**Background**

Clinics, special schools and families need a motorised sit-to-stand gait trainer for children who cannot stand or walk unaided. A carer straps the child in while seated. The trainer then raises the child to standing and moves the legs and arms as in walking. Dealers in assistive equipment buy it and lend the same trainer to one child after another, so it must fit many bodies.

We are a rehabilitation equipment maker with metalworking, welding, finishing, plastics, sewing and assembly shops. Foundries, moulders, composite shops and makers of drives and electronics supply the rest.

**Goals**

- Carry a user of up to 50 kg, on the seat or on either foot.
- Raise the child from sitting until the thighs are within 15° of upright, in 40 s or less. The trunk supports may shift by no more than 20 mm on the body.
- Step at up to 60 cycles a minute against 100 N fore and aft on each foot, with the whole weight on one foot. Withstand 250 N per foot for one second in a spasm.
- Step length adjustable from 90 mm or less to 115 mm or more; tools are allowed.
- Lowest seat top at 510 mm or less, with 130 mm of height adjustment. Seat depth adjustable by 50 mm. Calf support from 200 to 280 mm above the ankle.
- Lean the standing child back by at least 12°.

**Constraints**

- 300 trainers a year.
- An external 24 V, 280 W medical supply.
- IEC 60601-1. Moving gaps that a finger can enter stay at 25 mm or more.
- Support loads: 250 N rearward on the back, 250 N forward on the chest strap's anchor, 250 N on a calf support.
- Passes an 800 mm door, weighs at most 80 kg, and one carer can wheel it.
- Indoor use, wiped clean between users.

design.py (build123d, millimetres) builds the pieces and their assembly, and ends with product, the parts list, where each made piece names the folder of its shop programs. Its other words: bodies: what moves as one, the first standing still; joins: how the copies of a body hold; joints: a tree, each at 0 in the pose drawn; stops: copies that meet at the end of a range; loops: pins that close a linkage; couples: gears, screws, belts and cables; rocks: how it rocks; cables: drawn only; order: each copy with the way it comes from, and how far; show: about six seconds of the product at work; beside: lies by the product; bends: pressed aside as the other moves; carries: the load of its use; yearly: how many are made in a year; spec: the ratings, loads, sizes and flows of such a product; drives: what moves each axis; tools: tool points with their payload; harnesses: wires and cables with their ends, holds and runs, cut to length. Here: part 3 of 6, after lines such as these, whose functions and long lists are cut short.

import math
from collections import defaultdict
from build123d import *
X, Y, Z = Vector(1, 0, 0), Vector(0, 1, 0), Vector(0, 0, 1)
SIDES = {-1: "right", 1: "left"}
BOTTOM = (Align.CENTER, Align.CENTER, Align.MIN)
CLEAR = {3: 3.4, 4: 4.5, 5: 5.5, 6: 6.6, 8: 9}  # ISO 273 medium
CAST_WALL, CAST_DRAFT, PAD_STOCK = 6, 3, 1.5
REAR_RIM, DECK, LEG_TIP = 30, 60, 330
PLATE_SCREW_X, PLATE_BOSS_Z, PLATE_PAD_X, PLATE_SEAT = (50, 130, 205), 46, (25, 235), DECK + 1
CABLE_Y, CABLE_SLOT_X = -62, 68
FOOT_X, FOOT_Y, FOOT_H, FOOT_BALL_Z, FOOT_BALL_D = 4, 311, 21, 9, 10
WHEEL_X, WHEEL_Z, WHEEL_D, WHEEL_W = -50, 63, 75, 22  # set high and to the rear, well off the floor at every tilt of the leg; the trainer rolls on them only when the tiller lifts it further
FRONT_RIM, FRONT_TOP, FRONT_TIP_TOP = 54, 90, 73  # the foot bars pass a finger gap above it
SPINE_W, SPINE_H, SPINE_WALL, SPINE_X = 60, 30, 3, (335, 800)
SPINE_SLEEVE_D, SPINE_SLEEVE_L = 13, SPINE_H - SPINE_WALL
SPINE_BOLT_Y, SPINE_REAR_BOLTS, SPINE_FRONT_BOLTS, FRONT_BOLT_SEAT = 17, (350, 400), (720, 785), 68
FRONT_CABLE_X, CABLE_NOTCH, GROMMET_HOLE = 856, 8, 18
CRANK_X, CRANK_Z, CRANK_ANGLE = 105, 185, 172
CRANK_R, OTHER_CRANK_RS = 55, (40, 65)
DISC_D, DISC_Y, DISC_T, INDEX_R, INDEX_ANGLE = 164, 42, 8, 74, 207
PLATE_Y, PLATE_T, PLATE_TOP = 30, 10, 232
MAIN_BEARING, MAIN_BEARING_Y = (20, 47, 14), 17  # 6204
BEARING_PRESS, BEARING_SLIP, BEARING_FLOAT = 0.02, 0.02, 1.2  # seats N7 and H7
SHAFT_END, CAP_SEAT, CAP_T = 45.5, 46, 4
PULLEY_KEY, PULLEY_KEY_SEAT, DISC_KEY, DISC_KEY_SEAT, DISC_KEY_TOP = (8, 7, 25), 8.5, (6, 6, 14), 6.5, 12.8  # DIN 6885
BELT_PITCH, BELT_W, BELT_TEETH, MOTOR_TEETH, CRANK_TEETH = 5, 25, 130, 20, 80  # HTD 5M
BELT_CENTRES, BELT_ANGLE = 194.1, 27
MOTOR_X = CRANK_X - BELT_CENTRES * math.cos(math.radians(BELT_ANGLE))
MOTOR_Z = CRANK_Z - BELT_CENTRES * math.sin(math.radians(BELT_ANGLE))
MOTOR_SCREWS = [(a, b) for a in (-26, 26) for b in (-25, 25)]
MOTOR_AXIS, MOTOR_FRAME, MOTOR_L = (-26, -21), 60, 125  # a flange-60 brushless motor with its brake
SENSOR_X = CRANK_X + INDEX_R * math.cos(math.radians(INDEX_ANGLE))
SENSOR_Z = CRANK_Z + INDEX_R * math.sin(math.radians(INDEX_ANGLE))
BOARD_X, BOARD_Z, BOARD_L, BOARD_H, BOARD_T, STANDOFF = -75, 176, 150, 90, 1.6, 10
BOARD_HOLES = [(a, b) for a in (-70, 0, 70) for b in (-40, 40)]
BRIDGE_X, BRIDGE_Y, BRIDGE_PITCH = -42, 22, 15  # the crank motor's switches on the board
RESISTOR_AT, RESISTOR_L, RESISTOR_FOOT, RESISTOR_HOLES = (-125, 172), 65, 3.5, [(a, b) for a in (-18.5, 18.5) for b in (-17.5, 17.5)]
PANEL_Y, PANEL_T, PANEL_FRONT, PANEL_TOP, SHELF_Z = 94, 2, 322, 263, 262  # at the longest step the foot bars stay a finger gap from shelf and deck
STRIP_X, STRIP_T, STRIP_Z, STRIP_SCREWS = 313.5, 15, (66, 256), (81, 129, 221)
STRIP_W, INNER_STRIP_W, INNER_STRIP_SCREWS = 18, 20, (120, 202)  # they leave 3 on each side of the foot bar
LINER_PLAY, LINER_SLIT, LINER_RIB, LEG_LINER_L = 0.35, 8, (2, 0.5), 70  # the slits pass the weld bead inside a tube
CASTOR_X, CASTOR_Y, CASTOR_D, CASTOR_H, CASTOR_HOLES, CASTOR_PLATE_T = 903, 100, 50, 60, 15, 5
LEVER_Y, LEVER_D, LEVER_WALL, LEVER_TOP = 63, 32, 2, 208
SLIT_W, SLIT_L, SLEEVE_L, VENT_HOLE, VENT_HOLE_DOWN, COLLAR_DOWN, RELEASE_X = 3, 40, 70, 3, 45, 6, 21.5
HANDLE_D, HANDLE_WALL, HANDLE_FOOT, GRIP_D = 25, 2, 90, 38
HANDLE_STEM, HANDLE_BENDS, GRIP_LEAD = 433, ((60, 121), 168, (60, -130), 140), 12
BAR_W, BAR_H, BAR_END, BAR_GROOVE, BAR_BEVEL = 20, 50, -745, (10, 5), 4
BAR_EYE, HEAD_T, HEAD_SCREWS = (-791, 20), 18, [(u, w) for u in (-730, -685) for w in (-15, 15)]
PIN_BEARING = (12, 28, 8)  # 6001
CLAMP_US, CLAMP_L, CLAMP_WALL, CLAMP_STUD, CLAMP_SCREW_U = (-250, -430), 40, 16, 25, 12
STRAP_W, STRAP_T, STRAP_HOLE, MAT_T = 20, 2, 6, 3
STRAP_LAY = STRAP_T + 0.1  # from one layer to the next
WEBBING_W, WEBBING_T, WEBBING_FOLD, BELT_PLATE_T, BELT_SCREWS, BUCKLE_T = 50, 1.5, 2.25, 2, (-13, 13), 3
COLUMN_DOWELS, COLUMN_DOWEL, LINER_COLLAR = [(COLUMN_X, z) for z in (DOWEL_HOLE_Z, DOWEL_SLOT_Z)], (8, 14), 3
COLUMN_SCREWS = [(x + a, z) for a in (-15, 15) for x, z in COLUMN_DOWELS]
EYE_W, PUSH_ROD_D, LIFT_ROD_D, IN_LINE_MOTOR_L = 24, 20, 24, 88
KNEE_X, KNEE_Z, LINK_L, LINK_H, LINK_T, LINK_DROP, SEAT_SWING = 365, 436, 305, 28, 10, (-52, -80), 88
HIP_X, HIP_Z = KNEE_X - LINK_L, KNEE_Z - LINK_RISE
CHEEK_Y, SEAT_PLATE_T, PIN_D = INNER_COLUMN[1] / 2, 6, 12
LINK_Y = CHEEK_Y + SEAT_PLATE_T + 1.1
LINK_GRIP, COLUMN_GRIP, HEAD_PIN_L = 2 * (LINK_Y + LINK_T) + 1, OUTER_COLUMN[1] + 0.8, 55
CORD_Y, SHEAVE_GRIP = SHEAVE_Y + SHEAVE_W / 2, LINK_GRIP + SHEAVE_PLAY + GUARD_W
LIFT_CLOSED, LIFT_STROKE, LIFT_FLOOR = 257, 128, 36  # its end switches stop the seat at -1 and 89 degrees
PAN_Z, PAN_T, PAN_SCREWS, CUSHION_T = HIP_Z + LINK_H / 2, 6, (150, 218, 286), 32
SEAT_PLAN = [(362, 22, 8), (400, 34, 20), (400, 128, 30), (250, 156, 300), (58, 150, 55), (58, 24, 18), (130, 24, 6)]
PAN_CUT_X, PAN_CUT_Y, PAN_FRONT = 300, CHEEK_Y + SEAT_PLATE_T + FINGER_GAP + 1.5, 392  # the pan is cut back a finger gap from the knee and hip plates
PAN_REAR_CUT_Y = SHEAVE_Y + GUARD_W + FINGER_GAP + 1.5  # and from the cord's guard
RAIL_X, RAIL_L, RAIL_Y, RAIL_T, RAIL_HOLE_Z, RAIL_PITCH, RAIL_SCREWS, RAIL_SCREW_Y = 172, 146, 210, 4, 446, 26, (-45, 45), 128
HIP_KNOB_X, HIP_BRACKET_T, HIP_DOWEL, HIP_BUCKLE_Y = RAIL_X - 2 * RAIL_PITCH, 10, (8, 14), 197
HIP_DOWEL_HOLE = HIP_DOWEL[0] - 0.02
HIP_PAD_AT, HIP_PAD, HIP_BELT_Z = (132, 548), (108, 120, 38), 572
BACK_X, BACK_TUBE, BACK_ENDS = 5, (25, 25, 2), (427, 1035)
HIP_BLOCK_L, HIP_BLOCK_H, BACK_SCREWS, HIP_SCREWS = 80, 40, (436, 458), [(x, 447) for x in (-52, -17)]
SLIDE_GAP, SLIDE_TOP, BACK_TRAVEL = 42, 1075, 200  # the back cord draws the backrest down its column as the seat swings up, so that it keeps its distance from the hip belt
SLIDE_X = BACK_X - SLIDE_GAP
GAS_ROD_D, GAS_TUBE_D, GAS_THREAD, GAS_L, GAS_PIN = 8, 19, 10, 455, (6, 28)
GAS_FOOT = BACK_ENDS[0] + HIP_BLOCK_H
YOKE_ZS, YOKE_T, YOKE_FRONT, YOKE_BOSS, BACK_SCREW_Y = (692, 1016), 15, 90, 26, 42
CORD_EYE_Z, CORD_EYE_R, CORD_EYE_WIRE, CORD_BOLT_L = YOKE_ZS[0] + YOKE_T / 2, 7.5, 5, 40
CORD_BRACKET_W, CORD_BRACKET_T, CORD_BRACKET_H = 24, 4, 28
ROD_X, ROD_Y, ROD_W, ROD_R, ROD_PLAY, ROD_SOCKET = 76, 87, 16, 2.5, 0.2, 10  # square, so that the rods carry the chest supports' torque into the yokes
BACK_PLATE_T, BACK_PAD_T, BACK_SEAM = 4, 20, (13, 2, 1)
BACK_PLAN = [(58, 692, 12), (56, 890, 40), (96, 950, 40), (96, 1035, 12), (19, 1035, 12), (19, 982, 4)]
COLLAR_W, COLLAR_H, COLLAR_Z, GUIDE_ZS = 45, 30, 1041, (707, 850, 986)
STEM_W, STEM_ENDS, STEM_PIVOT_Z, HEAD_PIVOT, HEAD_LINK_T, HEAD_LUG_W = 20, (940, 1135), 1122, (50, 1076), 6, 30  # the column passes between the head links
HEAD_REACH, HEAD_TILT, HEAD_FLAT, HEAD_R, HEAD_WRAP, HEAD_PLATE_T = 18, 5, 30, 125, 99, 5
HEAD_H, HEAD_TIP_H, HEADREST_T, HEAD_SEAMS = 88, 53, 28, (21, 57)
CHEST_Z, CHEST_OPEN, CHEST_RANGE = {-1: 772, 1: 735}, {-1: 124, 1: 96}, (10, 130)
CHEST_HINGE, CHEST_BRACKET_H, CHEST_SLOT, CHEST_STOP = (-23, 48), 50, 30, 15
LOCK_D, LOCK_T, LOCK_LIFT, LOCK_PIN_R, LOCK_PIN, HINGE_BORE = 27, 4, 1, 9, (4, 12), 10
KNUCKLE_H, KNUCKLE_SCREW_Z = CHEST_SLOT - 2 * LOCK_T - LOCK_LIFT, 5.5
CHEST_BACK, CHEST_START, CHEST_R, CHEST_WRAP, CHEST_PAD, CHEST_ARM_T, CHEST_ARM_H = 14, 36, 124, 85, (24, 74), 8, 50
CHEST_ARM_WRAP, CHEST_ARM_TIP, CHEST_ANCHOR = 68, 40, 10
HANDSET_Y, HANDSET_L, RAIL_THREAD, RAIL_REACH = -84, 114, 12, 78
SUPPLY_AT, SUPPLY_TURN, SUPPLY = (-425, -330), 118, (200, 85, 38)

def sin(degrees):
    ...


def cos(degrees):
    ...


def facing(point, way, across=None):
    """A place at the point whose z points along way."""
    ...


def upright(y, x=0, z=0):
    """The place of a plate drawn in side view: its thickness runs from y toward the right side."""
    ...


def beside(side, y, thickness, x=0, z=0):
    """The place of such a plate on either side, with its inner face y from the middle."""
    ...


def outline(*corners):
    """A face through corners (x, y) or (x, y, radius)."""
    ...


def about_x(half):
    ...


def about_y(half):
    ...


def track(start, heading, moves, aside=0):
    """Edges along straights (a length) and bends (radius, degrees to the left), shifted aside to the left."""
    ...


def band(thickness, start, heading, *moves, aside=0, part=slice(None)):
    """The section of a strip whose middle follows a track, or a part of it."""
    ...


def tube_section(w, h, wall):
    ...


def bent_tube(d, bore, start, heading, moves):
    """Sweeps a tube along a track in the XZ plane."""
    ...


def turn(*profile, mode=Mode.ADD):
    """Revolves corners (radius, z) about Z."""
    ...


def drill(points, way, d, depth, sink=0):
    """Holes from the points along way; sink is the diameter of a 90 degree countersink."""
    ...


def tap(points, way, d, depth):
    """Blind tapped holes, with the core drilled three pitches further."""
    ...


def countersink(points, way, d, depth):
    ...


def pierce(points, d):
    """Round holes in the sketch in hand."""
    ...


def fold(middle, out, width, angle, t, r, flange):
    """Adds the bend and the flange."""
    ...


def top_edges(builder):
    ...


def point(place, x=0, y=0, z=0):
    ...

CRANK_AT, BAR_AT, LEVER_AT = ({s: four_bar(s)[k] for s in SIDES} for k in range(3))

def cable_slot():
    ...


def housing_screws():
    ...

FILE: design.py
def make_seat_pan():
    with BuildPart() as pan:
        with BuildSketch():
            add(about_x([(PAN_CUT_X, PAN_CUT_Y, 6), (PAN_FRONT, PAN_CUT_Y, 10), (PAN_FRONT, *SEAT_PLAN[2][1:]), *SEAT_PLAN[3:5], (SEAT_PLAN[4][0], PAN_REAR_CUT_Y, 10), (HIP_X + 30, PAN_REAR_CUT_Y, 10), SEAT_PLAN[-1]]))
            pierce([(RAIL_X + a, s * RAIL_SCREW_Y) for a in RAIL_SCREWS for s in SIDES], 5)
        extrude(amount=PAN_T)
        countersink([(x, s * (LINK_Y + LINK_T / 2), PAN_T) for x in PAN_SCREWS for s in SIDES], -Z, 5, PAN_T)
    return pan.part


def cushion(plan, height, radius):
    """Self-skinning foam with a flat back."""
    with BuildPart() as pad:
        extrude(plan, height, taper=2)
        fillet(top_edges(pad), radius)
    return pad.part


def seat_form():
    return cushion(about_x(SEAT_PLAN), CUSHION_T, 15)


def knee_hollow():
    """The room in the cushion over the knee pivot."""
    front, top, half = KNEE_X + LINK_H / 2 + 4, KNEE_Z + LINK_H / 2 + 2 - PAN_Z - PAN_T, LINK_GRIP / 2 + 7
    with BuildPart() as hollow:
        extrude(Plane.XZ * outline((PAN_CUT_X, 0), (front + 2, 0), (front, top, 10), (KNEE_X - 12, top, 20)), half, both=True)
        extrude(Plane.YZ * about_y([(half, 0), (half - 2, top)]), 2 * front, mode=Mode.INTERSECT)
    return hollow.part


def make_seat_cushion():
    with BuildPart() as seat:
        add(seat_form())
        add(knee_hollow(), mode=Mode.SUBTRACT)
    return seat.part


def make_hip_rail():
    """Y runs outward from its screws."""
    t, half, edge = RAIL_T, RAIL_L / 2, RAIL_Y - RAIL_T - RAIL_SCREW_Y
    row = RAIL_HOLE_Z - PAN_Z - t
    with BuildSketch() as comb:
        add(about_y([(half, 0), (half, row + 12, 5)]))
        pierce([(k * RAIL_PITCH, row) for k in range(-2, 3)], 8.5)
        pierce([((k + 0.5) * RAIL_PITCH, row + 12) for k in range(-2, 2)], 11)
    with BuildPart() as rail:
        with BuildSketch():
            add(about_y([(half, -14, 6), (half, edge)]))
            pierce([(a, 0) for a in RAIL_SCREWS], CLEAR[5])
            pierce([(HIP_PAD_AT[0] - RAIL_X + a, HIP_BUCKLE_Y - RAIL_SCREW_Y) for a in BELT_SCREWS], CLEAR[5])
        extrude(amount=t)
        fold((0, edge, 0), Y, RAIL_L, 90, t, t, comb.sketch)
    return rail.part


def make_hip_bracket():
    """About the middle of the hip pad. A dowel in the rail's next hole keeps it from turning about its knob."""
    x, knob = HIP_KNOB_X - HIP_PAD_AT[0], RAIL_HOLE_Z - HIP_PAD_AT[1]
    with BuildPart() as bracket:
        with BuildSketch():
            rear, front = x - 14, x + RAIL_PITCH + 14
            add(outline((rear, knob - 18, 3), (front, knob - 18, 3), (front, -56, 8), (46, -46, 8), (46, 44, 10), (-46, 44, 10), (-46, -46, 8), (rear, -56, 8)))
            pierce([(x, knob)], 8)
            pierce([(x + RAIL_PITCH, knob)], HIP_DOWEL_HOLE)
            pierce([(a, HIP_BELT_Z - HIP_PAD_AT[1]) for a in BELT_SCREWS], 5)
        extrude(amount=HIP_BRACKET_T)
    return bracket.part


def make_hip_pad():
    w, h, t = HIP_PAD
    return cushion(about_y([(w / 2, -h / 2, 22), (w / 2, h / 2, 22)]), t, 16)


def make_hip_belt():
    """About its screws: x points inward from the bracket's outer face, y up. Stowed in four layers over the pad; drawn out, it goes round the pelvis into the buckle on the left rail."""
    top, inner, r = HIP_PAD_AT[1] + HIP_PAD[1] / 2 - HIP_BELT_Z, HIP_BRACKET_T + HIP_PAD[2], 14
    over, down, step = inner - r - 8, HIP_PAD[1] - r + 14, 2 * WEBBING_FOLD
    moves = [40 + top - 5 + WEBBING_T / 2, (5, -90), inner + WEBBING_T - 5 - r, (r, -90), down, (WEBBING_FOLD, 180), down, (r + step, 90), over, (WEBBING_FOLD, -180),
             over, (r + 2 * step, -90), down, (WEBBING_FOLD, 180), down, (r + 3 * step, 90), over]
    with BuildPart() as belt:
        extrude(band(WEBBING_T, (-WEBBING_T / 2, -40), 90, *moves), WEBBING_W / 2, both=True)
        drill([(0, 0, a) for a in BELT_SCREWS], -X, CLEAR[5], WEBBING_T)
    return belt.part


def clamp_plate(length, width):
    """Presses a belt's whole width on the metal that carries it."""
    with BuildPart() as plate:
        with BuildSketch():
            RectangleRounded(length, width, 6)
            pierce([(a, 0) for a in BELT_SCREWS], CLEAR[5])
        extrude(amount=BELT_PLATE_T)
    return plate.part


def make_belt_plate():
    return clamp_plate(88, 26)


# ---------------------------------------------------------------- back

def make_back_column():
    w, h, wall = BACK_TUBE
    with BuildPart() as column:
        extrude(tube_section(*BACK_TUBE), BACK_ENDS[1] - BACK_ENDS[0])
        drill([(-w / 2, 0, z - BACK_ENDS[0]) for z in BACK_SCREWS], X, CLEAR[8], w)
    return column.part


def make_back_core():
    """Fills the foot of the column, where its screws clamp it."""
    depth = BACK_TUBE[0] - 2 * BACK_TUBE[2] - 0.3
    with BuildPart() as core:
        extrude(Plane.YZ * about_y([(8.5, 0, 2), (8.5, 100, 2)]), depth / 2, both=True)
        drill([(-depth / 2, 0, z - BACK_ENDS[0]) for z in BACK_SCREWS], X, 8.4, depth)
    return core.part


def make_back_slide():
    """The backrest's spine, behind the column. The gas spring lies in its foot, and the headrest's stem in its top."""
    (w, h, wall), foot = BACK_TUBE, YOKE_ZS[0]
    with BuildPart() as spine:
        extrude(tube_section(*BACK_TUBE), SLIDE_TOP - foot)
        drill([(0, -h / 2, COLLAR_Z + COLLAR_H / 2 - foot)], Y, 8.2, wall)
        drill([(0, -h / 2, GAS_FOOT + GAS_L - foot)], Y, GAS_PIN[0], h)
        drill([(-w / 2, 0, z + COLLAR_H / 2 - foot) for z in GUIDE_ZS], X, 4.2, wall)
    return spine.part


def make_back_guide():
    """About the column, on which it slides. The tip of its screw stands in a hole of the back slide."""
    with BuildPart() as guide:
        with BuildSketch():
            with Locations((-SLIDE_GAP / 2, 0)):
                RectangleRounded(COLLAR_W + SLIDE_GAP, COLLAR_W, 10)
            with Locations((0.2 - SLIDE_GAP, 0)):
                RectangleRounded(BACK_TUBE[0] + 0.4, BACK_TUBE[1] + 0.4, 4.1, mode=Mode.SUBTRACT)
            RectangleRounded(BACK_TUBE[0] + 2 * LINER_PLAY, BACK_TUBE[1] + 2 * LINER_PLAY, 4.1, mode=Mode.SUBTRACT)
        extrude(amount=COLLAR_H)
        drill([(-SLIDE_GAP - COLLAR_W / 2, 0, COLLAR_H / 2)], X, 4, 12)
    return guide.part


def rod_section(play=0):
    return about_x([((ROD_W + play) / 2, (ROD_W + play) / 2, ROD_R), (-(ROD_W + play) / 2, (ROD_W + play) / 2, ROD_R)])


def rod_sockets():
    return [Pos(ROD_X, s * ROD_Y, YOKE_T) * rod_section(ROD_PLAY) for s in SIDES]

def make_back_yoke():
    """About the column, which passes through it freely; the upper one is turned over."""
    with BuildPart() as yoke:
        with BuildSketch():
            add(about_x([(YOKE_FRONT, ROD_Y + 14, 6), (ROD_X - 14, ROD_Y + 14, 6), (ROD_X - 16, 16, 16), (YOKE_BOSS + 10, 16, 10), (YOKE_BOSS, YOKE_BOSS, 8), (-SLIDE_GAP - YOKE_BOSS, YOKE_BOSS, 8)]))
            RectangleRounded(BACK_TUBE[0] + 4, BACK_TUBE[1] + 4, 5, mode=Mode.SUBTRACT)
            with Locations((-SLIDE_GAP, 0)):
                RectangleRounded(BACK_TUBE[0] + 0.4, BACK_TUBE[1] + 0.4, 3.5, mode=Mode.SUBTRACT)
            pierce([(ROD_X, s * ROD_Y) for s in SIDES], CLEAR[6])
        extrude(amount=YOKE_T)
        for socket in rod_sockets():
            extrude(socket, -ROD_SOCKET, mode=Mode.SUBTRACT)
        tap([(YOKE_FRONT, s * BACK_SCREW_Y, YOKE_T / 2) for s in SIDES], -X, 4, 10)
        drill([(-SLIDE_GAP - YOKE_BOSS, 0, YOKE_T / 2)], X, 8, YOKE_BOSS)
        drill([(-SLIDE_GAP, YOKE_BOSS, YOKE_T / 2)], -Y, 8, YOKE_BOSS)
    return yoke.part


def make_cord_bracket():
    """About its screw in the side of the lower yoke. The back cord's eye bolt hangs from its flange, with the eye level with that screw."""
    t, half = CORD_BRACKET_T, CORD_BRACKET_W / 2
    top, out = CORD_BRACKET_H - t, CORD_Y - YOKE_BOSS
    with BuildPart() as bracket:
        with BuildSketch():
            add(about_y([(half, -half, 8), (half, top)]))
            pierce([(0, 0)], CLEAR[8])
        extrude(amount=t)
        fold((0, top, 0), Y, CORD_BRACKET_W, 90, t, t, about_y([(half, 0), (half, out - 2 * t + 10, 8)]))
        drill([(0, CORD_BRACKET_H + t, out)], -Y, CLEAR[6], t)
    return bracket.part


def make_back_rod():
    end = (YOKE_ZS[1] - YOKE_ZS[0] - YOKE_T) / 2 + ROD_SOCKET
    with BuildPart() as rod:
        extrude(rod_section(), end, both=True)
        for s in SIDES:
            tap([(0, 0, s * end)], Z * -s, 6, 14)
    return rod.part


def back_plan():
    return about_y([(y, z - YOKE_ZS[0], r) for y, z, r in BACK_PLAN])


def make_back_plate():
    with BuildPart() as plate:
        extrude(back_plan(), BACK_PLATE_T)
        countersink([(s * BACK_SCREW_Y, z - YOKE_ZS[0] + YOKE_T / 2, BACK_PLATE_T) for z in YOKE_ZS for s in SIDES], -Z, 4, BACK_PLATE_T)
    return plate.part


def make_back_pad():
    plan, (inset, width, depth) = back_plan(), BACK_SEAM
    with BuildPart() as pad:
        add(cushion(plan, BACK_PAD_T, 9))
        with BuildSketch(Plane.XY.offset(BACK_PAD_T)):  # the seam round its face
            add(Face(plan.wire().offset_2d(-inset)))
            add(Face(plan.wire().offset_2d(-inset - width)), mode=Mode.SUBTRACT)
        extrude(amount=-depth, mode=Mode.SUBTRACT)
    return pad.part


def make_column_collar():
    with BuildPart() as collar:
        with BuildSketch():
            RectangleRounded(COLLAR_W, COLLAR_W, 10)
            RectangleRounded(BACK_TUBE[0] + 0.4, BACK_TUBE[1] + 0.4, 4.1, mode=Mode.SUBTRACT)
        extrude(amount=COLLAR_H)
        drill([(0, -COLLAR_W / 2, COLLAR_H / 2)], Y, 8, 12)
    return collar.part


def make_head_stem():
    with BuildPart() as stem:
        Box(STEM_W, STEM_W, STEM_ENDS[1] - STEM_ENDS[0], align=BOTTOM)
        fillet(stem.edges().filter_by(Axis.Z), 1.5)
        drill([(0, -STEM_W / 2, STEM_PIVOT_Z - STEM_ENDS[0])], Y, 6.2, STEM_W)
    return stem.part


def make_head_link():
    """The two lie end for end, so that each screw passes one and draws the other by its thread."""
    reach = (HEAD_PIVOT[0] - SLIDE_X, HEAD_PIVOT[1] - STEM_PIVOT_Z)
    with BuildPart() as link:
        with BuildSketch():
            SlotCenterPoint((reach[0] / 2, reach[1] / 2), reach, 22)
            pierce([(0, 0)], 6)
            pierce([reach], 6.4)
        extrude(amount=HEAD_LINK_T)
    return link.part


def make_head_lug():
    """About its pivot."""
    with BuildPart() as lug:
        with BuildSketch(Plane.YZ.offset(-10)):
            Rectangle(HEAD_LUG_W, STEM_W)
        extrude(amount=HEAD_REACH - HEAD_PLATE_T + 10)
        drill([(0, -HEAD_LUG_W / 2, 0)], Y, 6.2, HEAD_LUG_W)
        tap([(HEAD_REACH - HEAD_PLATE_T, s * 5, 0) for s in SIDES], -X, 4, 6.5)
    return lug.part


def make_head_plate():
    """The headrest's back lies on x = 0."""
    r, wrap = HEAD_R + HEAD_PLATE_T / 2, HEAD_WRAP - 24
    with BuildPart() as plate:
        extrude(band(HEAD_PLATE_T, (HEAD_R - r * cos(wrap), -HEAD_FLAT / 2 - r * sin(wrap)), 90 + wrap, (r, -wrap), HEAD_FLAT, (r, -wrap)), 18, both=True)
        countersink([(0, s * 5, 0) for s in SIDES], -X, 4, HEAD_PLATE_T)
    return plate.part


def make_headrest():
    """Lofted round the head, pinched at its quilting seams."""
    with BuildPart() as rest:
        for s in SIDES:
            sections = []
            for a in range(0, HEAD_WRAP + 1, 3):
                tip = math.sqrt(1 - (max(0, a + 12 - HEAD_WRAP) / 13.5) ** 2)
                h = (HEAD_TIP_H + (HEAD_H - HEAD_TIP_H) * cos(min(90, 1.2 * a)) ** 2) * tip
                t = (HEADREST_T - 3 * (a in HEAD_SEAMS)) * tip
                across = Plane((HEAD_R * (1 - cos(a)), s * (HEAD_FLAT / 2 + HEAD_R * sin(a)), 0), x_dir=(cos(a), -s * sin(a), 0), z_dir=(-s * sin(a), -cos(a), 0))
                sections.append(across * about_x([(t, h / 2, 0.6 * t), (0, h / 2, 0.25 * t)]).face())
            loft(sections)
        middle = {k * HEAD_FLAT / 4: HEADREST_T - 3 * (k == 0) for k in range(-2, 3)}
        loft([Plane.XZ.offset(y) * about_x([(t, HEAD_H / 2, 0.6 * t), (0, HEAD_H / 2, 0.25 * t)]).face() for y, t in middle.items()])
    return rest.part


def make_handset_rail():
    with BuildPart() as rail:
        turn((0, -RAIL_THREAD), (4, -RAIL_THREAD), (4, RAIL_REACH - 2), (5.5, RAIL_REACH - 2), (5.5, RAIL_REACH), (0, RAIL_REACH))
    return rail.part


def chest_bracket_shape():
    x, y = CHEST_HINGE
    return outline((18, -18, 4), (18, 14, 8), (x + 7, y + 22, 15), (x - 22, y + 7, 15), (-15, -18, 8))


def make_chest_bracket():
    """About the rod, with Y outward; turned over for the other side."""
    with BuildPart() as bracket:
        with BuildSketch():
            add(chest_bracket_shape())
            add(rod_section(ROD_PLAY), mode=Mode.SUBTRACT)
            pierce([CHEST_HINGE], HINGE_BORE)
            pierce([(CHEST_HINGE[0], CHEST_HINGE[1] + s * LOCK_PIN_R) for s in SIDES], LOCK_PIN[0])
        extrude(amount=CHEST_BRACKET_H / 2, both=True)
        with Locations((0, CHEST_HINGE[1] - CHEST_STOP + 25, 0)):
            Box(120, 50, CHEST_SLOT, mode=Mode.SUBTRACT)
        drill([(18, 0, 0)], -X, 6, 18)
    return bracket.part


def make_chest_knuckle():
    """X runs along the arm and Y toward the chest. Two corners meet the floor of the bracket's slot and end the swing."""
    shut, wide = CHEST_RANGE
    with BuildPart() as knuckle:
        with BuildSketch():
            add(outline((CHEST_START - 1, -CHEST_BACK), (CHEST_START - 1, 8, 3), (10, (CHEST_STOP + 10 * sin(shut)) / cos(shut)), (-12, 10, 11), (-12, -7, 4),
                        (-(CHEST_STOP + CHEST_BACK * cos(wide)) / sin(wide), -CHEST_BACK)))
            pierce([(0, 0)], 6.1)
            pierce([(0, s * LOCK_PIN_R) for s in SIDES], LOCK_PIN[0])
        extrude(amount=KNUCKLE_H / 2, both=True)
        tap([(20, -CHEST_BACK, s * KNUCKLE_SCREW_Z) for s in SIDES], Y, 5, 14)
    return knuckle.part


def make_hinge_sleeve():
    """Slides in the upper cheek, so that the clamp lever's whole force goes through the knuckle into the toothed lock."""
    r, end = HINGE_BORE / 2 - 0.03, (CHEST_BRACKET_H - CHEST_SLOT) / 2 + LOCK_LIFT + 1
    with BuildPart() as sleeve:
        turn((3.05, 0), (r - 0.4, 0), (r, 0.4), (r, end), (3.05, end))
    return sleeve.part


def make_hinge_nut():
    """Pressed into the lower cheek from below; the clamp lever screws into it."""
    r, end = HINGE_BORE / 2 + 0.02, (CHEST_BRACKET_H - CHEST_SLOT) / 2 - 0.5
    with BuildPart() as nut:
        turn((0, -2.5), (6.8, -2.5), (6.8, 0), (r, 0), (r, end - 0.5), (r - 0.5, end), (0, end))
        drill([(0, 0, end)], -Z, 6, end + 2.5)
    return nut.part


CHEST_TIP = Pos(CHEST_START, CHEST_R - CHEST_BACK) * Rot(0, 0, CHEST_ARM_WRAP) * Pos(CHEST_ANCHOR, -CHEST_R - CHEST_ARM_T)  # between the belt's screws, on the arm's outer face


def make_chest_arm():
    """Backs the pad to its end. The flat tip carries the belt on the right and its buckle on the left."""
    with BuildPart() as arm:
        extrude(band(CHEST_ARM_T, (12, -CHEST_BACK - CHEST_ARM_T / 2), 0, CHEST_START - 12, (CHEST_R + CHEST_ARM_T / 2, CHEST_ARM_WRAP), CHEST_ARM_TIP), CHEST_ARM_H / 2, both=True)
        drill([(20, -CHEST_BACK, s * KNUCKLE_SCREW_Z) for s in SIDES], -Y, CLEAR[5], CHEST_ARM_T)
        drill([point(CHEST_TIP, z=a) for a in BELT_SCREWS], Y.rotate(Axis.Z, CHEST_ARM_WRAP), 5, CHEST_ARM_T)
    return arm.part


def make_chest_pad():
    """About the centre of its curve."""
    t, h = CHEST_PAD
    with BuildPart() as pad:
        revolve(Plane.XZ * about_x([(CHEST_R, h / 2, 7), (CHEST_R - t, h / 2, 13)]), Axis.Z, CHEST_WRAP)
        fillet([e for f in pad.faces().filter_by(GeomType.PLANE) if abs(f.normal_at().Z) < 0.5 for e in f.edges()], 5)
    return pad.part


def make_chest_belt():
    """About its screws on the right arm. Stowed in five layers beyond the pad; drawn out, 500 of it reach across the chest and through the buckle."""
    r, tail, layer = CHEST_R + CHEST_ARM_T + WEBBING_T / 2, 15, 92
    folds = [move for way in (1, -1, 1, -1) for move in ((WEBBING_FOLD, way * 180), layer)]
    with BuildPart() as belt:
        extrude(band(WEBBING_T, (-CHEST_ANCHOR - r * sin(tail), r * (1 - cos(tail)) - WEBBING_T / 2), -tail, (r, tail), CHEST_ARM_TIP + 2, (30, 20), layer, *folds), WEBBING_W / 2, both=True)
        drill([(0, 0, a) for a in BELT_SCREWS], -Y, CLEAR[5], WEBBING_T)
    return belt.part


def make_chest_belt_plate():
    return clamp_plate(WEBBING_W, 18)


# ---------------------------------------------------------------- standard parts

def hexagon(across, z0, z1, mode=Mode.ADD):
    extrude(Plane.XY.offset(z0) * outline(*[(across / 2 / cos(30) * cos(a), across / 2 / cos(30) * sin(a)) for a in range(0, 360, 60)]), z1 - z0, mode=mode)


def make_screw(size):
    """ISO 7380 button head, ISO 4762 cap, ISO 10642 countersunk or ISO 4026 set screw."""
    kind, thread = size.split(" M")
    d, length = map(int, thread.split("x"))
    r, key = d / 2, {3: 2, 4: 2.5, 5: 3, 6: 4, 8: 5}[d]
    button, cap = {3: 2.85, 4: 3.8, 5: 4.75, 6: 5.25, 8: 7}[d], {3: 2.75, 4: 3.5, 5: 4.25, 6: 5, 8: 6.5}[d]
    head = {"ISO7380": [(r, 0), (button, 0), (button, 0.08 * d), (0.9 * button, 0.22 * d), (0.5 * button, 0.55 * d)],
            "ISO4762": [(r, 0), (cap, 0), (cap, 0.9 * d), (0.9 * cap, d)],
            "ISO10642": [(r, -0.62 * d), (1.12 * d, 0)],
            "ISO4026": [(r, 0)]}[kind]
    top = head[-1][1]
    with BuildPart() as screw:
        turn((0, -length), (r - 0.5, -length), (r, 0.5 - length), *head, (0, top))
        hexagon(r if kind == "ISO4026" else key, top - 0.4 * d, top, Mode.SUBTRACT)
    return screw.part


def make_nut(d, across, height, insert=0):
    with BuildPart() as nut:
        hexagon(across, 0, height + insert)
        crown = [(0.47 * across, height), (0.4 * across, height + insert)] if insert else []
        turn((d / 2, 0), (across / 2 - 0.1, 0), (0.59 * across, 0.06 * across), (0.59 * across, height - 0.06 * across), (across / 2 - 0.1, height), *crown, (d / 2, height + insert), mode=Mode.INTERSECT)
    return nut.part


def make_round(*profile):
    with BuildPart() as part:
        turn(*profile)
    return part.part


def make_ring(bore, outside, width):
    return make_round((bore / 2, 0), (outside / 2, 0), (outside / 2, width), (bore / 2, width))


def make_bearing_ring(size, outer):
    bore, outside, width = size
    race = bore + 0.32 * (outside - bore)
    return make_ring(race + 0.1, outside, width) if outer else make_ring(bore, race, width)


def make_dowel(d, length):
    return make_round((0, 0), (0.4 * d, 0), (d / 2, 0.05 * d), (d / 2, length - 0.05 * d), (0.4 * d, length), (0, length))


def make_tapping_screw(length):
    return make_round((0, -length), (0.4, -length), (1.75, 2.8 - length), (1.75, 0), (3.3, 0), (3.3, 1.7), (2.2, 2.9), (0, 2.9))


def make_grommet(hole, wall):
    r = hole / 2
    return make_round((r - 2, -wall - 1), (r + 1.5, -wall - 1), (r + 1.5, -wall), (r, -wall), (r, 0), (r + 2, 0), (r + 2, 2, 1), (r - 2, 2, 1))


def make_cable_brush():
    """Shuts the deck's slot; its bristles are parted where the cables pass."""
    with BuildPart() as brush:
        extrude(Plane.XY.offset(DECK - CAST_WALL) * offset(cable_slot(), 2, mode=Mode.PRIVATE), -1)
        extrude(Plane.XZ.offset(-CABLE_Y) * Pos(CABLE_SLOT_X, DECK) * about_y([(24, -1), (24, 0.2), (24.6, 0.2), (23.6, 2.5)]), 2.5, both=True)  # two hooks
        extrude(Plane.XY.offset(DECK) * cable_slot(), -CAST_WALL)
        extrude(offset(cable_slot(), -1, mode=Mode.PRIVATE), DECK + 5, mode=Mode.SUBTRACT)
        with BuildSketch(Plane.XY.offset(DECK - CAST_WALL / 2)):
            add(cable_slot())
            with Locations((CABLE_SLOT_X, CABLE_Y)):
                Rectangle(11, 19.5, mode=Mode.SUBTRACT)
        extrude(amount=0.5, both=True)
    return brush.part


def make_bush(length, bore=PIN_D):
    r = bore / 2
    return make_round((r, 1 - length), (r + 0.8, 1 - length), (r + 1, 1.6 - length), (r + 1, 0), (r + 4, 0), (r + 4, 1), (r + 0.4, 1), (r, 0.6))


def make_wave_spring():
    """Four waves, drawn 0.2 higher than its room."""
    t, rise = 0.5, BEARING_FLOAT + 0.2 - 0.5
    with BuildPart() as spring:
        for start in range(0, 360, 45):
            loft([Rot(0, 0, a) * Pos(0, 0, rise * sin(2 * a) ** 2) * (Plane.XZ * outline((20, 0), (23.2, 0), (23.2, t), (20, t))).face() for a in range(start, start + 46, 9)])
    return spring.part


def make_stud(d, length):
    return make_round((0, 0), (d / 2, 0), (d / 2, length), (0, length))


def make_strap_eyelet():
    """Its barrel takes the nut's pull, and the strap swivels on it."""
    grip = STRAP_T + STRAP_LAY
    return make_round((2.1, 0), (STRAP_HOLE / 2, 0), (STRAP_HOLE / 2, grip), (6, grip), (6, grip + 1), (2.1, grip + 1))


def make_clinch_nut():
    return make_round((2, -0.9), (2.7, -0.9), (2.7, 0), (3.95, 0), (3.95, 2), (2, 2))


def make_m12_socket(neck):
    return make_round((0, -neck), (8, -neck), (8, 0), (10, 0), (10, 4), (6, 4), (6, 13), (0, 13))


def make_m12_plug():
    return make_round((6, 5), (7.5, 5), (7.5, 34, 3), (4, 46), (0, 46), (0, 13), (6, 13))


def make_e_clip():
    with BuildPart() as clip:
        with BuildSketch():
            Circle(9.25)
            Circle(4.5, mode=Mode.SUBTRACT)
            add(about_x([(10, 4.5), (0, 3.8)]), mode=Mode.SUBTRACT)
        extrude(amount=1.1)
    return clip.part


def make_key(width, height, length):
    with BuildPart() as key:
        with BuildSketch():
            SlotOverall(length, width)
        extrude(amount=height)
    return key.part


def make_square_key(width, height, length):
    with BuildPart() as key:
        Box(length, width, height, align=BOTTOM)
    return key.part


def make_shoulder_screw(d, length, thread, thread_length, head):
    with BuildPart() as screw:
        turn((0, -thread_length), (thread / 2, -thread_length), (thread / 2, 0), (d / 2 - 0.02, 0), (d / 2 - 0.02, length), (d / 2 + 3, length), (d / 2 + 3, length + head, 0.6), (0, length + head))
        hexagon(d / 2, length + 1, length + head, Mode.SUBTRACT)
    return screw.part


def make_standoff():
    with BuildPart() as standoff:
        hexagon(5.5, 0, STANDOFF)
        turn((0, -6), (1.5, -6), (1.5, 0), (0, 0))
        drill([(0, 0, STANDOFF)], -Z, 3, 7)
    return standoff.part


# ---------------------------------------------------------------- bought units

def make_knob(stud, d=8):
    """A pear-shaped hand knob with a threaded stud."""
    return make_round((0, -stud), (d / 2 - 0.6, -stud), (d / 2, 0.6 - stud), (d / 2, 0), (13, 0, 2), (13, 20, 12), (19.5, 36, 18), (12, 52), (10.5, 52), (10.5, 49), (0, 49))


def make_knob_cap():
    return make_round((0, 49), (10.5, 49), (10.5, 54, 2.5), (0, 54.6))


def make_black_knob():
    return make_round((0, -CLAMP_STUD), (3.4, -CLAMP_STUD), (4, 0.6 - CLAMP_STUD), (4, 0), (10, 0, 2), (10, 20, 12), (16, 36, 18), (9, 52, 8), (0, 52))


def make_clamp_lever(stud):
    with BuildPart() as lever:
        turn((0, -stud), (2.5, -stud), (3, 0.5 - stud), (3, 0), (5.5, 0), (5.5, 8), (8, 10), (8, 36, 2), (0, 36))
        extrude(Plane.XZ * outline((4, 20), (63, 33, 3), (63, 42, 3), (4, 34)), 5.5, both=True)
    return lever.part


def make_lever_button():
    return make_round((0, 36), (6, 36), (6, 41, 1.5), (0, 41))


def make_thumb_screw():
    return make_round((0, -12), (2.5, -12), (3, -11.5), (3, 0), (8, 0, 1), (8, 6, 2), (0, 6))


def make_levelling_foot():
    ball = FOOT_BALL_Z - FOOT_H
    with BuildPart() as foot:
        turn((0, ball), (3, ball), (3, -5), (4, -5), (4, 20), (0, 20))
        hexagon(10, -5, 0)
        with Locations((0, 0, ball)):
            Sphere(FOOT_BALL_D / 2)
    return foot.part


def make_foot_base():
    """Stays flat on its rubber sole while the frame tips on the ball."""
    with BuildPart() as base:
        turn((0, 0), (20, 0), (20, 4, 1.5), (9, FOOT_BALL_Z + 2), (0, FOOT_BALL_Z + 2))
        with Locations((0, 0, FOOT_BALL_Z)):
            Sphere(FOOT_BALL_D / 2 + 0.03, mode=Mode.SUBTRACT)
    return base.part


def make_wheel(d, width, bore):
    r, w = d / 2, width / 2
    half = [(bore / 2, w), (bore / 2 + 5, w), (bore / 2 + 6, w - 4), (0.55 * r, w - 4), (0.6 * r, w), (r, w, w - 2)]
    return make_round(*half, *[(c[0], -c[1], *c[2:]) for c in half[::-1]])


def make_castor_fork():
    axle = CASTOR_D / 2 - CASTOR_H
    with BuildPart() as fork:
        extrude(Plane.XZ * about_y([(7, axle - 8, 6), (21, 0)]), 12, both=True)
        with Locations((0, 0, -35)):
            Box(60, 18.6, 60, mode=Mode.SUBTRACT)
        with Locations(facing((0, 0, axle), Y)):
            Cylinder(3, 26)
        drill([(s * CASTOR_HOLES, 0, 0) for s in SIDES], -Z, 5, 5)
    return fork.part


def actuator_tube(tube_d, rod_d, floor, mouth, eye):
    """The rear eye and the tube in which the rod is guided."""
    turn((0, 14), (tube_d / 2, 14, 2), (tube_d / 2, mouth, 1), (rod_d / 2 + 0.1, mouth), (rod_d / 2 + 0.1, floor), (0, floor))
    extrude(Plane.XZ * about_y([(eye / 2 + 4, -eye / 2 - 4, eye / 2 + 3.5), (eye / 2 + 4, 14)]), EYE_W / 2, both=True)
    drill([(0, -EYE_W / 2, 0)], Y, eye + 0.1, EYE_W)


def make_actuator_case(mouth, eye=PIN_D):
    """An in-line actuator about its rear pin: motor, planetary gear and lead screw lie on one axis. Two diameters of the rod stay in the tube at full stroke."""
    with BuildPart() as case:
        turn((0, 14), (17.5, 14, 2), (17.5, 14 + IN_LINE_MOTOR_L, 2), (0, 14 + IN_LINE_MOTOR_L))
        actuator_tube(25, PUSH_ROD_D, 16 + IN_LINE_MOTOR_L, mouth, eye)
    return case.part


def make_lift_case():
    """Its motor and gear lie beside the tube, so that three diameters of the rod stay in it at full stroke."""
    with BuildPart() as case:
        extrude(Plane.XY.offset(110) * about_x([(-13, 10), (-40, 20, 10), (-61, 20, 18)]), 30)
        with Locations((-40, 0, 140)):
            Cylinder(19, 95, align=BOTTOM)
        actuator_tube(34, LIFT_ROD_D, LIFT_FLOOR, LIFT_CLOSED - 20, PIN_D)
    return case.part


def make_actuator_rod(floor, rod_d, closed):
    with BuildPart() as rod:
        turn((0, floor), (rod_d / 2, floor), (rod_d / 2, closed + 11, 3), (0, closed + 11))
        drill([(0, -rod_d / 2, closed)], Y, PIN_D + 0.1, rod_d)
    return rod.part


def make_gas_spring():
    """Drawn out, about the shoulder of its rod. It lifts the backrest against the back cord, and its piston ends the travel both ways."""
    r, mouth, bore = GAS_TUBE_D / 2, BACK_TRAVEL + 5, GAS_ROD_D / 2 + 0.05
    low, high = mouth + 15, mouth + 25 + BACK_TRAVEL
    with BuildPart() as tube:
        turn((bore, mouth), (r, mouth, 1.5), (r, high + 10, 3), (0, high + 10), (0, high), (r - 1.25, high), (r - 1.25, low), (bore, low))
        extrude(Plane.XZ * about_y([(7, high + 5), (7, GAS_L + 7, 6.5)]), 5, both=True)
        drill([(0, -5, GAS_L)], Y, GAS_PIN[0] + 0.1, 10)
    return tube.part


def make_gas_spring_rod():
    r, piston, low = GAS_ROD_D / 2, GAS_TUBE_D / 2 - 1.3, BACK_TRAVEL + 20
    return make_round((0, -GAS_THREAD), (r, -GAS_THREAD), (r, low), (piston, low), (piston, low + 10), (0, low + 10))


def make_eye_bolt():
    """About its eye."""
    collar = CORD_EYE_R + CORD_EYE_WIRE / 2
    with BuildPart() as bolt:
        Torus(CORD_EYE_R, CORD_EYE_WIRE / 2, rotation=(90, 0, 0))
        turn((0, CORD_EYE_R), (3, CORD_EYE_R), (3, collar + CORD_BOLT_L - 0.5), (2.5, collar + CORD_BOLT_L), (0, collar + CORD_BOLT_L))
    return bolt.part


def make_column_plug():
    w, h, wall = BACK_TUBE
    with BuildPart() as plug:
        with BuildSketch():
            RectangleRounded(w, h, 2 * wall)
        extrude(amount=4)
        fillet(top_edges(plug), 2)
        extrude(tube_section(w - 2 * wall + 0.08, h - 2 * wall + 0.08, wall), -12)
    return plug.part


def make_gear_motor():
    """About its output shaft, which points to +Z from the mounting face; the motor and its brake stand toward +Y."""
    with BuildPart() as motor:
        extrude(about_x([(38, 37, 8), (-38, 37, 8)]), -44)
        turn((0, 0), (16, 0), (16, 22, 1), (0, 22))
        flange = facing((MOTOR_AXIS[0], 37.5, MOTOR_AXIS[1]), Y)
        with Locations(flange):
            Cylinder(19, 100)
        with BuildSketch(Plane(flange)):
            RectangleRounded(MOTOR_FRAME, MOTOR_FRAME, 8)
        extrude(amount=MOTOR_L)
        drill([(0, 0, 22)], -Z, 12.1, 50)
        drill([(a, b, 0) for a, b in MOTOR_SCREWS], -Z, 6, 12)
    return motor.part


def make_motor_shaft():
    end = PLATE_Y + PLATE_T + 14
    with BuildPart() as shaft:
        turn((0, -28), (6, -28), (6, end - 0.5), (5.5, end), (0, end))
        with Locations((6, 0, end - 14)):  # its key
            Box(3, 4, 20)
        drill([(0, 0, end)], -Z, 4, 12)
    return shaft.part


def pitch_radius(teeth):
    return teeth * BELT_PITCH / (2 * math.pi)


def make_pulley(teeth, bore, key, key_top, hub):
    r = pitch_radius(teeth) - 0.57
    with BuildPart() as pulley:
        with BuildSketch():
            Circle(r)
            with PolarLocations(r - 0.55, teeth):
                Circle(1.6, mode=Mode.SUBTRACT)
        extrude(amount=13, both=True)
        with Locations((0, 0, -13.5), (0, 0, 13.5)):
            Cylinder(r + 2.5, 1)
        Cylinder(14, hub)
        Hole(bore / 2)
        with Locations((key_top / 2, 0)):
            Box(key_top, key, hub, mode=Mode.SUBTRACT)
    return pulley.part


def make_belt():
    """Round the motor's pulley at the origin and the crank's on +X; its teeth are left off."""
    lean = math.degrees(math.asin((pitch_radius(CRANK_TEETH) - pitch_radius(MOTOR_TEETH)) / BELT_CENTRES))
    r1, r2, run = pitch_radius(MOTOR_TEETH), pitch_radius(CRANK_TEETH), BELT_CENTRES * cos(lean)
    loop = lambda aside: Wire(track((-r1 * sin(lean), -r1 * cos(lean)), -lean, (run, (r2, 180 + 2 * lean), run, (r1, 180 - 2 * lean)), aside))
    with BuildPart() as belt:
        extrude(Face(loop(-1.17), [loop(0.57)]), BELT_W / 2, both=True)
    return belt.part


def make_handle_grip():
    with BuildPart() as grip:
        bent_tube(GRIP_D, HANDLE_D - 0.8, (0, HANDLE_FOOT + HANDLE_STEM - GRIP_LEAD), 90, (GRIP_LEAD, *HANDLE_BENDS[:-1], HANDLE_BENDS[-1] - 4))
    return grip.part


def make_handle_clamp():
    """A slit collar round the lever's slit end; its lip lies on the sleeve, clear of the handle. The slit points to -X."""
    with BuildPart() as clamp:
        turn((0, -10), (19.5, -10, 1), (19.5, 8), (17.5, 10), (0, 10))
        extrude(about_x([(-12, 13), (-RELEASE_X - 7, 13, 3)]), 7, both=True)
        turn((0, -10), (LEVER_D / 2, -10), (LEVER_D / 2, COLLAR_DOWN + 1.5), (HANDLE_D / 2 + 1, COLLAR_DOWN + 1.5), (HANDLE_D / 2 + 1, 10), (0, 10), mode=Mode.SUBTRACT)
        extrude(about_x([(0, 1.5), (-40, 1.5)]), 10, both=True, mode=Mode.SUBTRACT)
        drill([(-RELEASE_X, 0, 0)], Y, 6, 13)
        drill([(-RELEASE_X, 0, 0)], -Y, CLEAR[6], 13)
    return clamp.part


def make_quick_release():
    with BuildPart() as release:
        turn((0, -32), (3, -32), (3, 0), (6.5, 0), (6.5, 13, 2), (0, 13))
        extrude(Plane.XZ * band(5, (0, 9), 10, 22, (30, -50), 24), 5, both=True)
    return release.part


def make_tie_mount():
    with BuildPart() as mount:
        extrude(about_x([(9.5, 9.5, 2), (-9.5, 9.5, 2)]), 1.6)
        Box(9, 5, 4.5, align=BOTTOM)
        with Locations((0, 0, 1.6)):
            Box(4.5, 5, 1.6, align=BOTTOM, mode=Mode.SUBTRACT)
    return mount.part


def make_display():
    """Its back lies on z = 0, the screen toward +Z."""
    with BuildPart() as display:
        extrude(about_y([(38, -30, 7), (38, 95, 7)]), 14)
        fillet(display.edges().group_by(Axis.Z)[0], 3)
        extrude(Plane.XY.offset(13) * screen_plan(), 1, mode=Mode.SUBTRACT)
        extrude(about_y([(10, 55, 2), (10, 80, 2)]), -15)
        drill([(s * 18, 0, 0) for s in SIDES], Z, 3, 6)
        with Locations((-13, -20, 14), (13, -20, 14)):
            Box(18, 9, 2)
    return display.part


def screen_plan():
    return about_y([(32, -10, 3), (32, 89, 3)])


def make_screen():
    with BuildPart() as screen:
        extrude(Plane.XY.offset(13) * screen_plan(), 1)
    return screen.part


def make_handset():
    """About the rail that its hook hangs on."""
    with BuildPart() as handset:
        extrude(Plane.YZ.offset(-11) * about_y([(19, -HANDSET_L, 15), (22, -14, 10)]), 22)
        fillet(handset.faces().sort_by(Axis.X)[-1].edges(), 7)
        extrude(Plane.XZ * band(3, (-5.5, -15), 90, 15, (5.5, -180), 4), 11, both=True)
        with Locations(*[facing((11, s * 7, z), X) for s in SIDES for z in range(-94, -25, 16)]):
            Cylinder(4.5, 3)
    return handset.part


def make_supply():
    with BuildPart() as supply:
        Box(*SUPPLY, align=BOTTOM)
        fillet(supply.edges(), 5)
        with Locations(facing((0, 0, SUPPLY[2] / 2), X)):
            Cylinder(6, SUPPLY[0] + 40)
    return supply.part


def make_buckle():
    with BuildPart() as buckle:
        extrude(about_x([(12, 14, 3), (-4, 9, 3)]), 4)
        extrude(Plane.YZ.offset(11) * about_y([(22, 0, 4), (22, 40, 8)]), 9)
        with Locations((15, 0, 31)):
            Box(12, 30, 4, mode=Mode.SUBTRACT)
        drill([(0, 0, 0)], Z, CLEAR[4], 4)
    return buckle.part


def make_belt_buckle():
    """About its screws; the belt enters under the cam from +X."""
    half = WEBBING_W / 2 + 1
    with BuildPart() as buckle:
        extrude(about_x([(42, half + 3), (10, half + 3), (-6, 19, 4)]), BUCKLE_T)
        for s in SIDES:
            extrude(Plane.XZ.offset(s * half) * outline((12, 0), (42, 0), (42, 15, 5), (12, 15, 3)), s * 3)
        with Locations(facing((33, 0, BUCKLE_T + WEBBING_T + 4.5), Y)):
            Cylinder(4.5, 2 * half)
        extrude(Plane.XZ * outline((14, 12), (33, 10), (33, 13), (14, 14.5)), half - 3, both=True)
        drill([(0, a, 0) for a in BELT_SCREWS], Z, CLEAR[5], BUCKLE_T)
    return buckle.part


def make_lock_ring():
    """One half of the toothed lock, with its back on z = 0 and two holes for dowels. The 60 face teeth, 0.6 high, are left off."""
    with BuildPart() as ring:
        turn((3.2, 0), (LOCK_D / 2, 0), (LOCK_D / 2, LOCK_T), (3.2, LOCK_T))
        drill([(0, s * LOCK_PIN_R, 0) for s in SIDES], Z, LOCK_PIN[0] + 0.05, LOCK_T - 0.8)
    return ring.part


def make_brake_resistor():
    """Lies on z = 0, with its leads toward -Y."""
    with BuildPart() as resistor:
        extrude(Plane.XZ * about_y([(24, 0), (24, RESISTOR_FOOT), (13.5, RESISTOR_FOOT), (13.5, 26, 3)]), RESISTOR_L / 2, both=True)
        drill([(a, -b, 0) for a, b in RESISTOR_HOLES], Z, CLEAR[4], RESISTOR_FOOT)
    return resistor.part


def make_slot_brush(side):
    """Shuts the slot; its bristles are parted where the foot bar passes. It only keeps dirt out: the strips are the guard."""
    root, height = PANEL_Y - STRIP_W, STRIP_Z[1] - STRIP_Z[0]
    with BuildPart() as brush:
        for thickness, reach in ((5, 2), (1.5, root - PLATE_Y - INNER_STRIP_W - 1)):
            with Locations((STRIP_X - 4, side * (root - reach / 2), STRIP_Z[0])):
                Box(thickness, reach, height, align=BOTTOM)
        with Locations(BAR_AT[side]):
            Box(-2 * BAR_END, 2 * LEVER_Y + BAR_W + 1, BAR_H + 1, mode=Mode.SUBTRACT)
    return brush.part


def make_heat_pad():
    with BuildPart() as pad:
        Box(40, 18, STANDOFF, align=BOTTOM)
    return pad.part


def make_band_hook():
    """The cord enters its barrel from -X."""
    with BuildPart() as hook:
        with Locations(facing((0, 0, 0), X)):
            Cylinder(4.5, 16, align=BOTTOM)
        extrude(band(3.5, (15, 0), 0, 20, (7, 195), 9), 2, both=True)
    return hook.part


def make_cleat():
    with BuildPart() as cleat:
        extrude(about_x([(8, 21, 6), (-8, 21, 6)]), 4)
        extrude(Plane.XZ * about_y([(7, 4), (7, 18, 1), (3.5, 18), (0, 6)]), 8, both=True)
        drill([(0, s * 13.5, 0) for s in SIDES], Z, CLEAR[4], 4)
    return cleat.part


# ---------------------------------------------------------------- where each copy stands, and what it moves with

PLACES, BODIES = defaultdict(list), defaultdict(list)


def place(body, name, *places):
    """Copies of paired pieces are numbered from the right side."""
    for at in places:
        PLACES[name].append(at)
        BODIES[body].append(f"{name}-{len(PLACES[name])}")


def copies(name, piece):
    return [at * piece for at in PLACES[name]]


def outward(side, y, spots, frame=Location()):
    """Places for screws and the like that come in from one side, at spots (x, z) of a frame."""
    return [frame * facing((x, side * y, z), Y * side) for x, z in spots]


def both_sides(y, spots, frame=Location()):
    return outward(-1, y, spots, frame) + outward(1, y, spots, frame)


def track_end(start, moves):
    last = Plane.XZ * track(start, 90, moves)[-1]
    return Location(Plane(last @ 1, x_dir=Y.cross(last % 1), z_dir=last % 1))

def place_base():
    frame = lambda name, *places: place("frame", name, *places)
    frame("Rear base", Pos())
    frame("Front base", Pos())
    frame("Cable brush", Pos())
    frame("Base grommet", Pos(FRONT_CABLE_X, 0, FRONT_TOP))
    frame("Spine", Pos(SPINE_X[0], 0, FRONT_RIM - SPINE_H / 2))
    frame("Rear spine bolt", *[Pos(x, s * SPINE_BOLT_Y, DECK) for x in SPINE_REAR_BOLTS for s in SIDES])
    frame("Front spine bolt", *[Pos(x, s * SPINE_BOLT_Y, FRONT_BOLT_SEAT) for x in SPINE_FRONT_BOLTS for s in SIDES])
    frame("Spine nut", *[facing((x, s * SPINE_BOLT_Y, FRONT_RIM - SPINE_H), -Z) for x in SPINE_REAR_BOLTS + SPINE_FRONT_BOLTS for s in SIDES])
    frame("Spine sleeve", *[nut * Pos(0, 0, -SPINE_SLEEVE_L) for nut in PLACES["Spine nut"]])
    frame("Levelling foot", *[Pos(FOOT_X, s * FOOT_Y, FOOT_H) for s in SIDES])
    frame("Foot nut", *[facing((FOOT_X, s * FOOT_Y, REAR_RIM), -Z) for s in SIDES])
    frame("Wheel axle", *both_sides(LEG_TIP, [(WHEEL_X, WHEEL_Z)]))
    for s, side in SIDES.items():
        place(f"{side} wheel", "Rear wheel", *outward(s, LEG_TIP + WHEEL_W / 2 + 0.2, [(WHEEL_X, WHEEL_Z)]))
        place(f"{side} foot", "Foot base", Pos(FOOT_X, s * FOOT_Y))


def place_drive():
    frame = lambda name, *places: place("frame", name, *places)
    hub, outer = [(CRANK_X, CRANK_Z)], PLATE_Y + PLATE_T
    frame("Right drive plate", beside(-1, PLATE_Y, PLATE_T))
    frame("Left drive plate", beside(1, PLATE_Y, PLATE_T))
    frame("Drive plate screw", *[facing((x, s * (PLATE_Y + PLATE_T / 2), PLATE_BOSS_Z), -Z) for s in SIDES for x in PLATE_SCREW_X])
    frame("Column screw", *both_sides(outer, COLUMN_SCREWS))
    frame("Column dowel", *both_sides(outer - COLUMN_DOWEL[1] - 0.5, COLUMN_DOWELS))
    frame("Inner slot strip", *[Pos(STRIP_X, s * (PLATE_Y + PLATE_T / 2), sum(STRIP_Z) / 2) * Rot(90 - 90 * s, 0, 0) for s in SIDES])
    frame("Inner strip screw", *[facing((STRIP_X + STRIP_T / 2, s * (PLATE_Y + PLATE_T / 2), z), X) for s in SIDES for z in INNER_STRIP_SCREWS])
    frame("Bearing housing", *both_sides(0, hub))
    frame("Housing screw", *both_sides(outer, [(CRANK_X + a, CRANK_Z + b) for a, b in housing_screws()]))
    frame("Main bearing outer ring", *both_sides(MAIN_BEARING_Y, hub))
    frame("Bearing shim", *outward(-1, MAIN_BEARING_Y + MAIN_BEARING[2], hub))
    frame("Wave spring", *outward(1, MAIN_BEARING_Y + MAIN_BEARING[2], hub))
    place("crank", "Main bearing inner ring", *both_sides(MAIN_BEARING_Y, hub))
    place("crank", "Crankshaft", CRANK_AT[-1])
    place("crank", "Crank pulley", CRANK_AT[-1])
    place("crank", "Pulley key", CRANK_AT[-1] * facing((PULLEY_KEY_SEAT, 0, 0), X, Z))
    for s in SIDES:
        place("crank", "Crank disc", CRANK_AT[s])
        place("crank", "Disc key", *[CRANK_AT[s] * facing((way * DISC_KEY_SEAT, 0, SHAFT_END - DISC_KEY[2] / 2), X * way, Z) for way in SIDES])
        place("crank", "Shaft cap", CRANK_AT[s] * Pos(0, 0, CAP_SEAT))
        place("crank", "Shaft screw", CRANK_AT[s] * Pos(0, 0, CAP_SEAT + CAP_T))
        for name in ("Crank pin", "Pin spacer"):
            place("crank", name, CRANK_AT[s] * Pos(CRANK_R, 0, DISC_Y + DISC_T))
        rings = [CRANK_AT[s] * Pos(CRANK_R, 0, LEVER_Y + BAR_W / 2 + HEAD_T - k * PIN_BEARING[2]) for k in (2, 1)]
        place("crank", "Pin bearing inner ring", *rings)
        place(f"{SIDES[s]} bar", "Pin bearing outer ring", *rings)
    motor = upright(outer, MOTOR_X, MOTOR_Z)
    frame("Gear motor", motor)
    frame("Motor washer", *[motor * Pos(a, b, PLATE_T) for a, b in MOTOR_SCREWS])
    frame("Motor screw", *[motor * Pos(a, b, PLATE_T + 1.6) for a, b in MOTOR_SCREWS])
    place("motor shaft", "Motor shaft", motor)
    place("motor shaft", "Motor pulley", motor * Pos(0, 0, outer))
    place("motor shaft", "Pulley washer", motor * Pos(0, 0, outer + 14))
    place("motor shaft", "Pulley screw", motor * Pos(0, 0, outer + 15.5))
    frame("Toothed belt", motor * Pos(0, 0, outer) * Rot(0, 0, BELT_ANGLE))
    frame("Index sensor", facing((SENSOR_X, 1 - DISC_Y, SENSOR_Z), Y))
    frame("Sensor nut", facing((SENSOR_X, -PLATE_Y, SENSOR_Z), Y))
    posts = [(BOARD_X + a, BOARD_Z + b) for a, b in BOARD_HOLES]
    frame("Standoff", *outward(-1, outer, posts))
    frame("Heat pad", upright(-outer, BOARD_X + BRIDGE_X, BOARD_Z + BRIDGE_Y - 3))
    frame("Control board", upright(-outer - STANDOFF, BOARD_X, BOARD_Z))
    frame("Board screw", *outward(-1, outer + STANDOFF + BOARD_T, posts))
    frame("Brake resistor", facing((RESISTOR_AT[0], -PLATE_Y, RESISTOR_AT[1]), Y))
    frame("Resistor screw", *[facing((RESISTOR_AT[0] + a, RESISTOR_FOOT - PLATE_Y, RESISTOR_AT[1] + b), Y) for a, b in RESISTOR_HOLES])
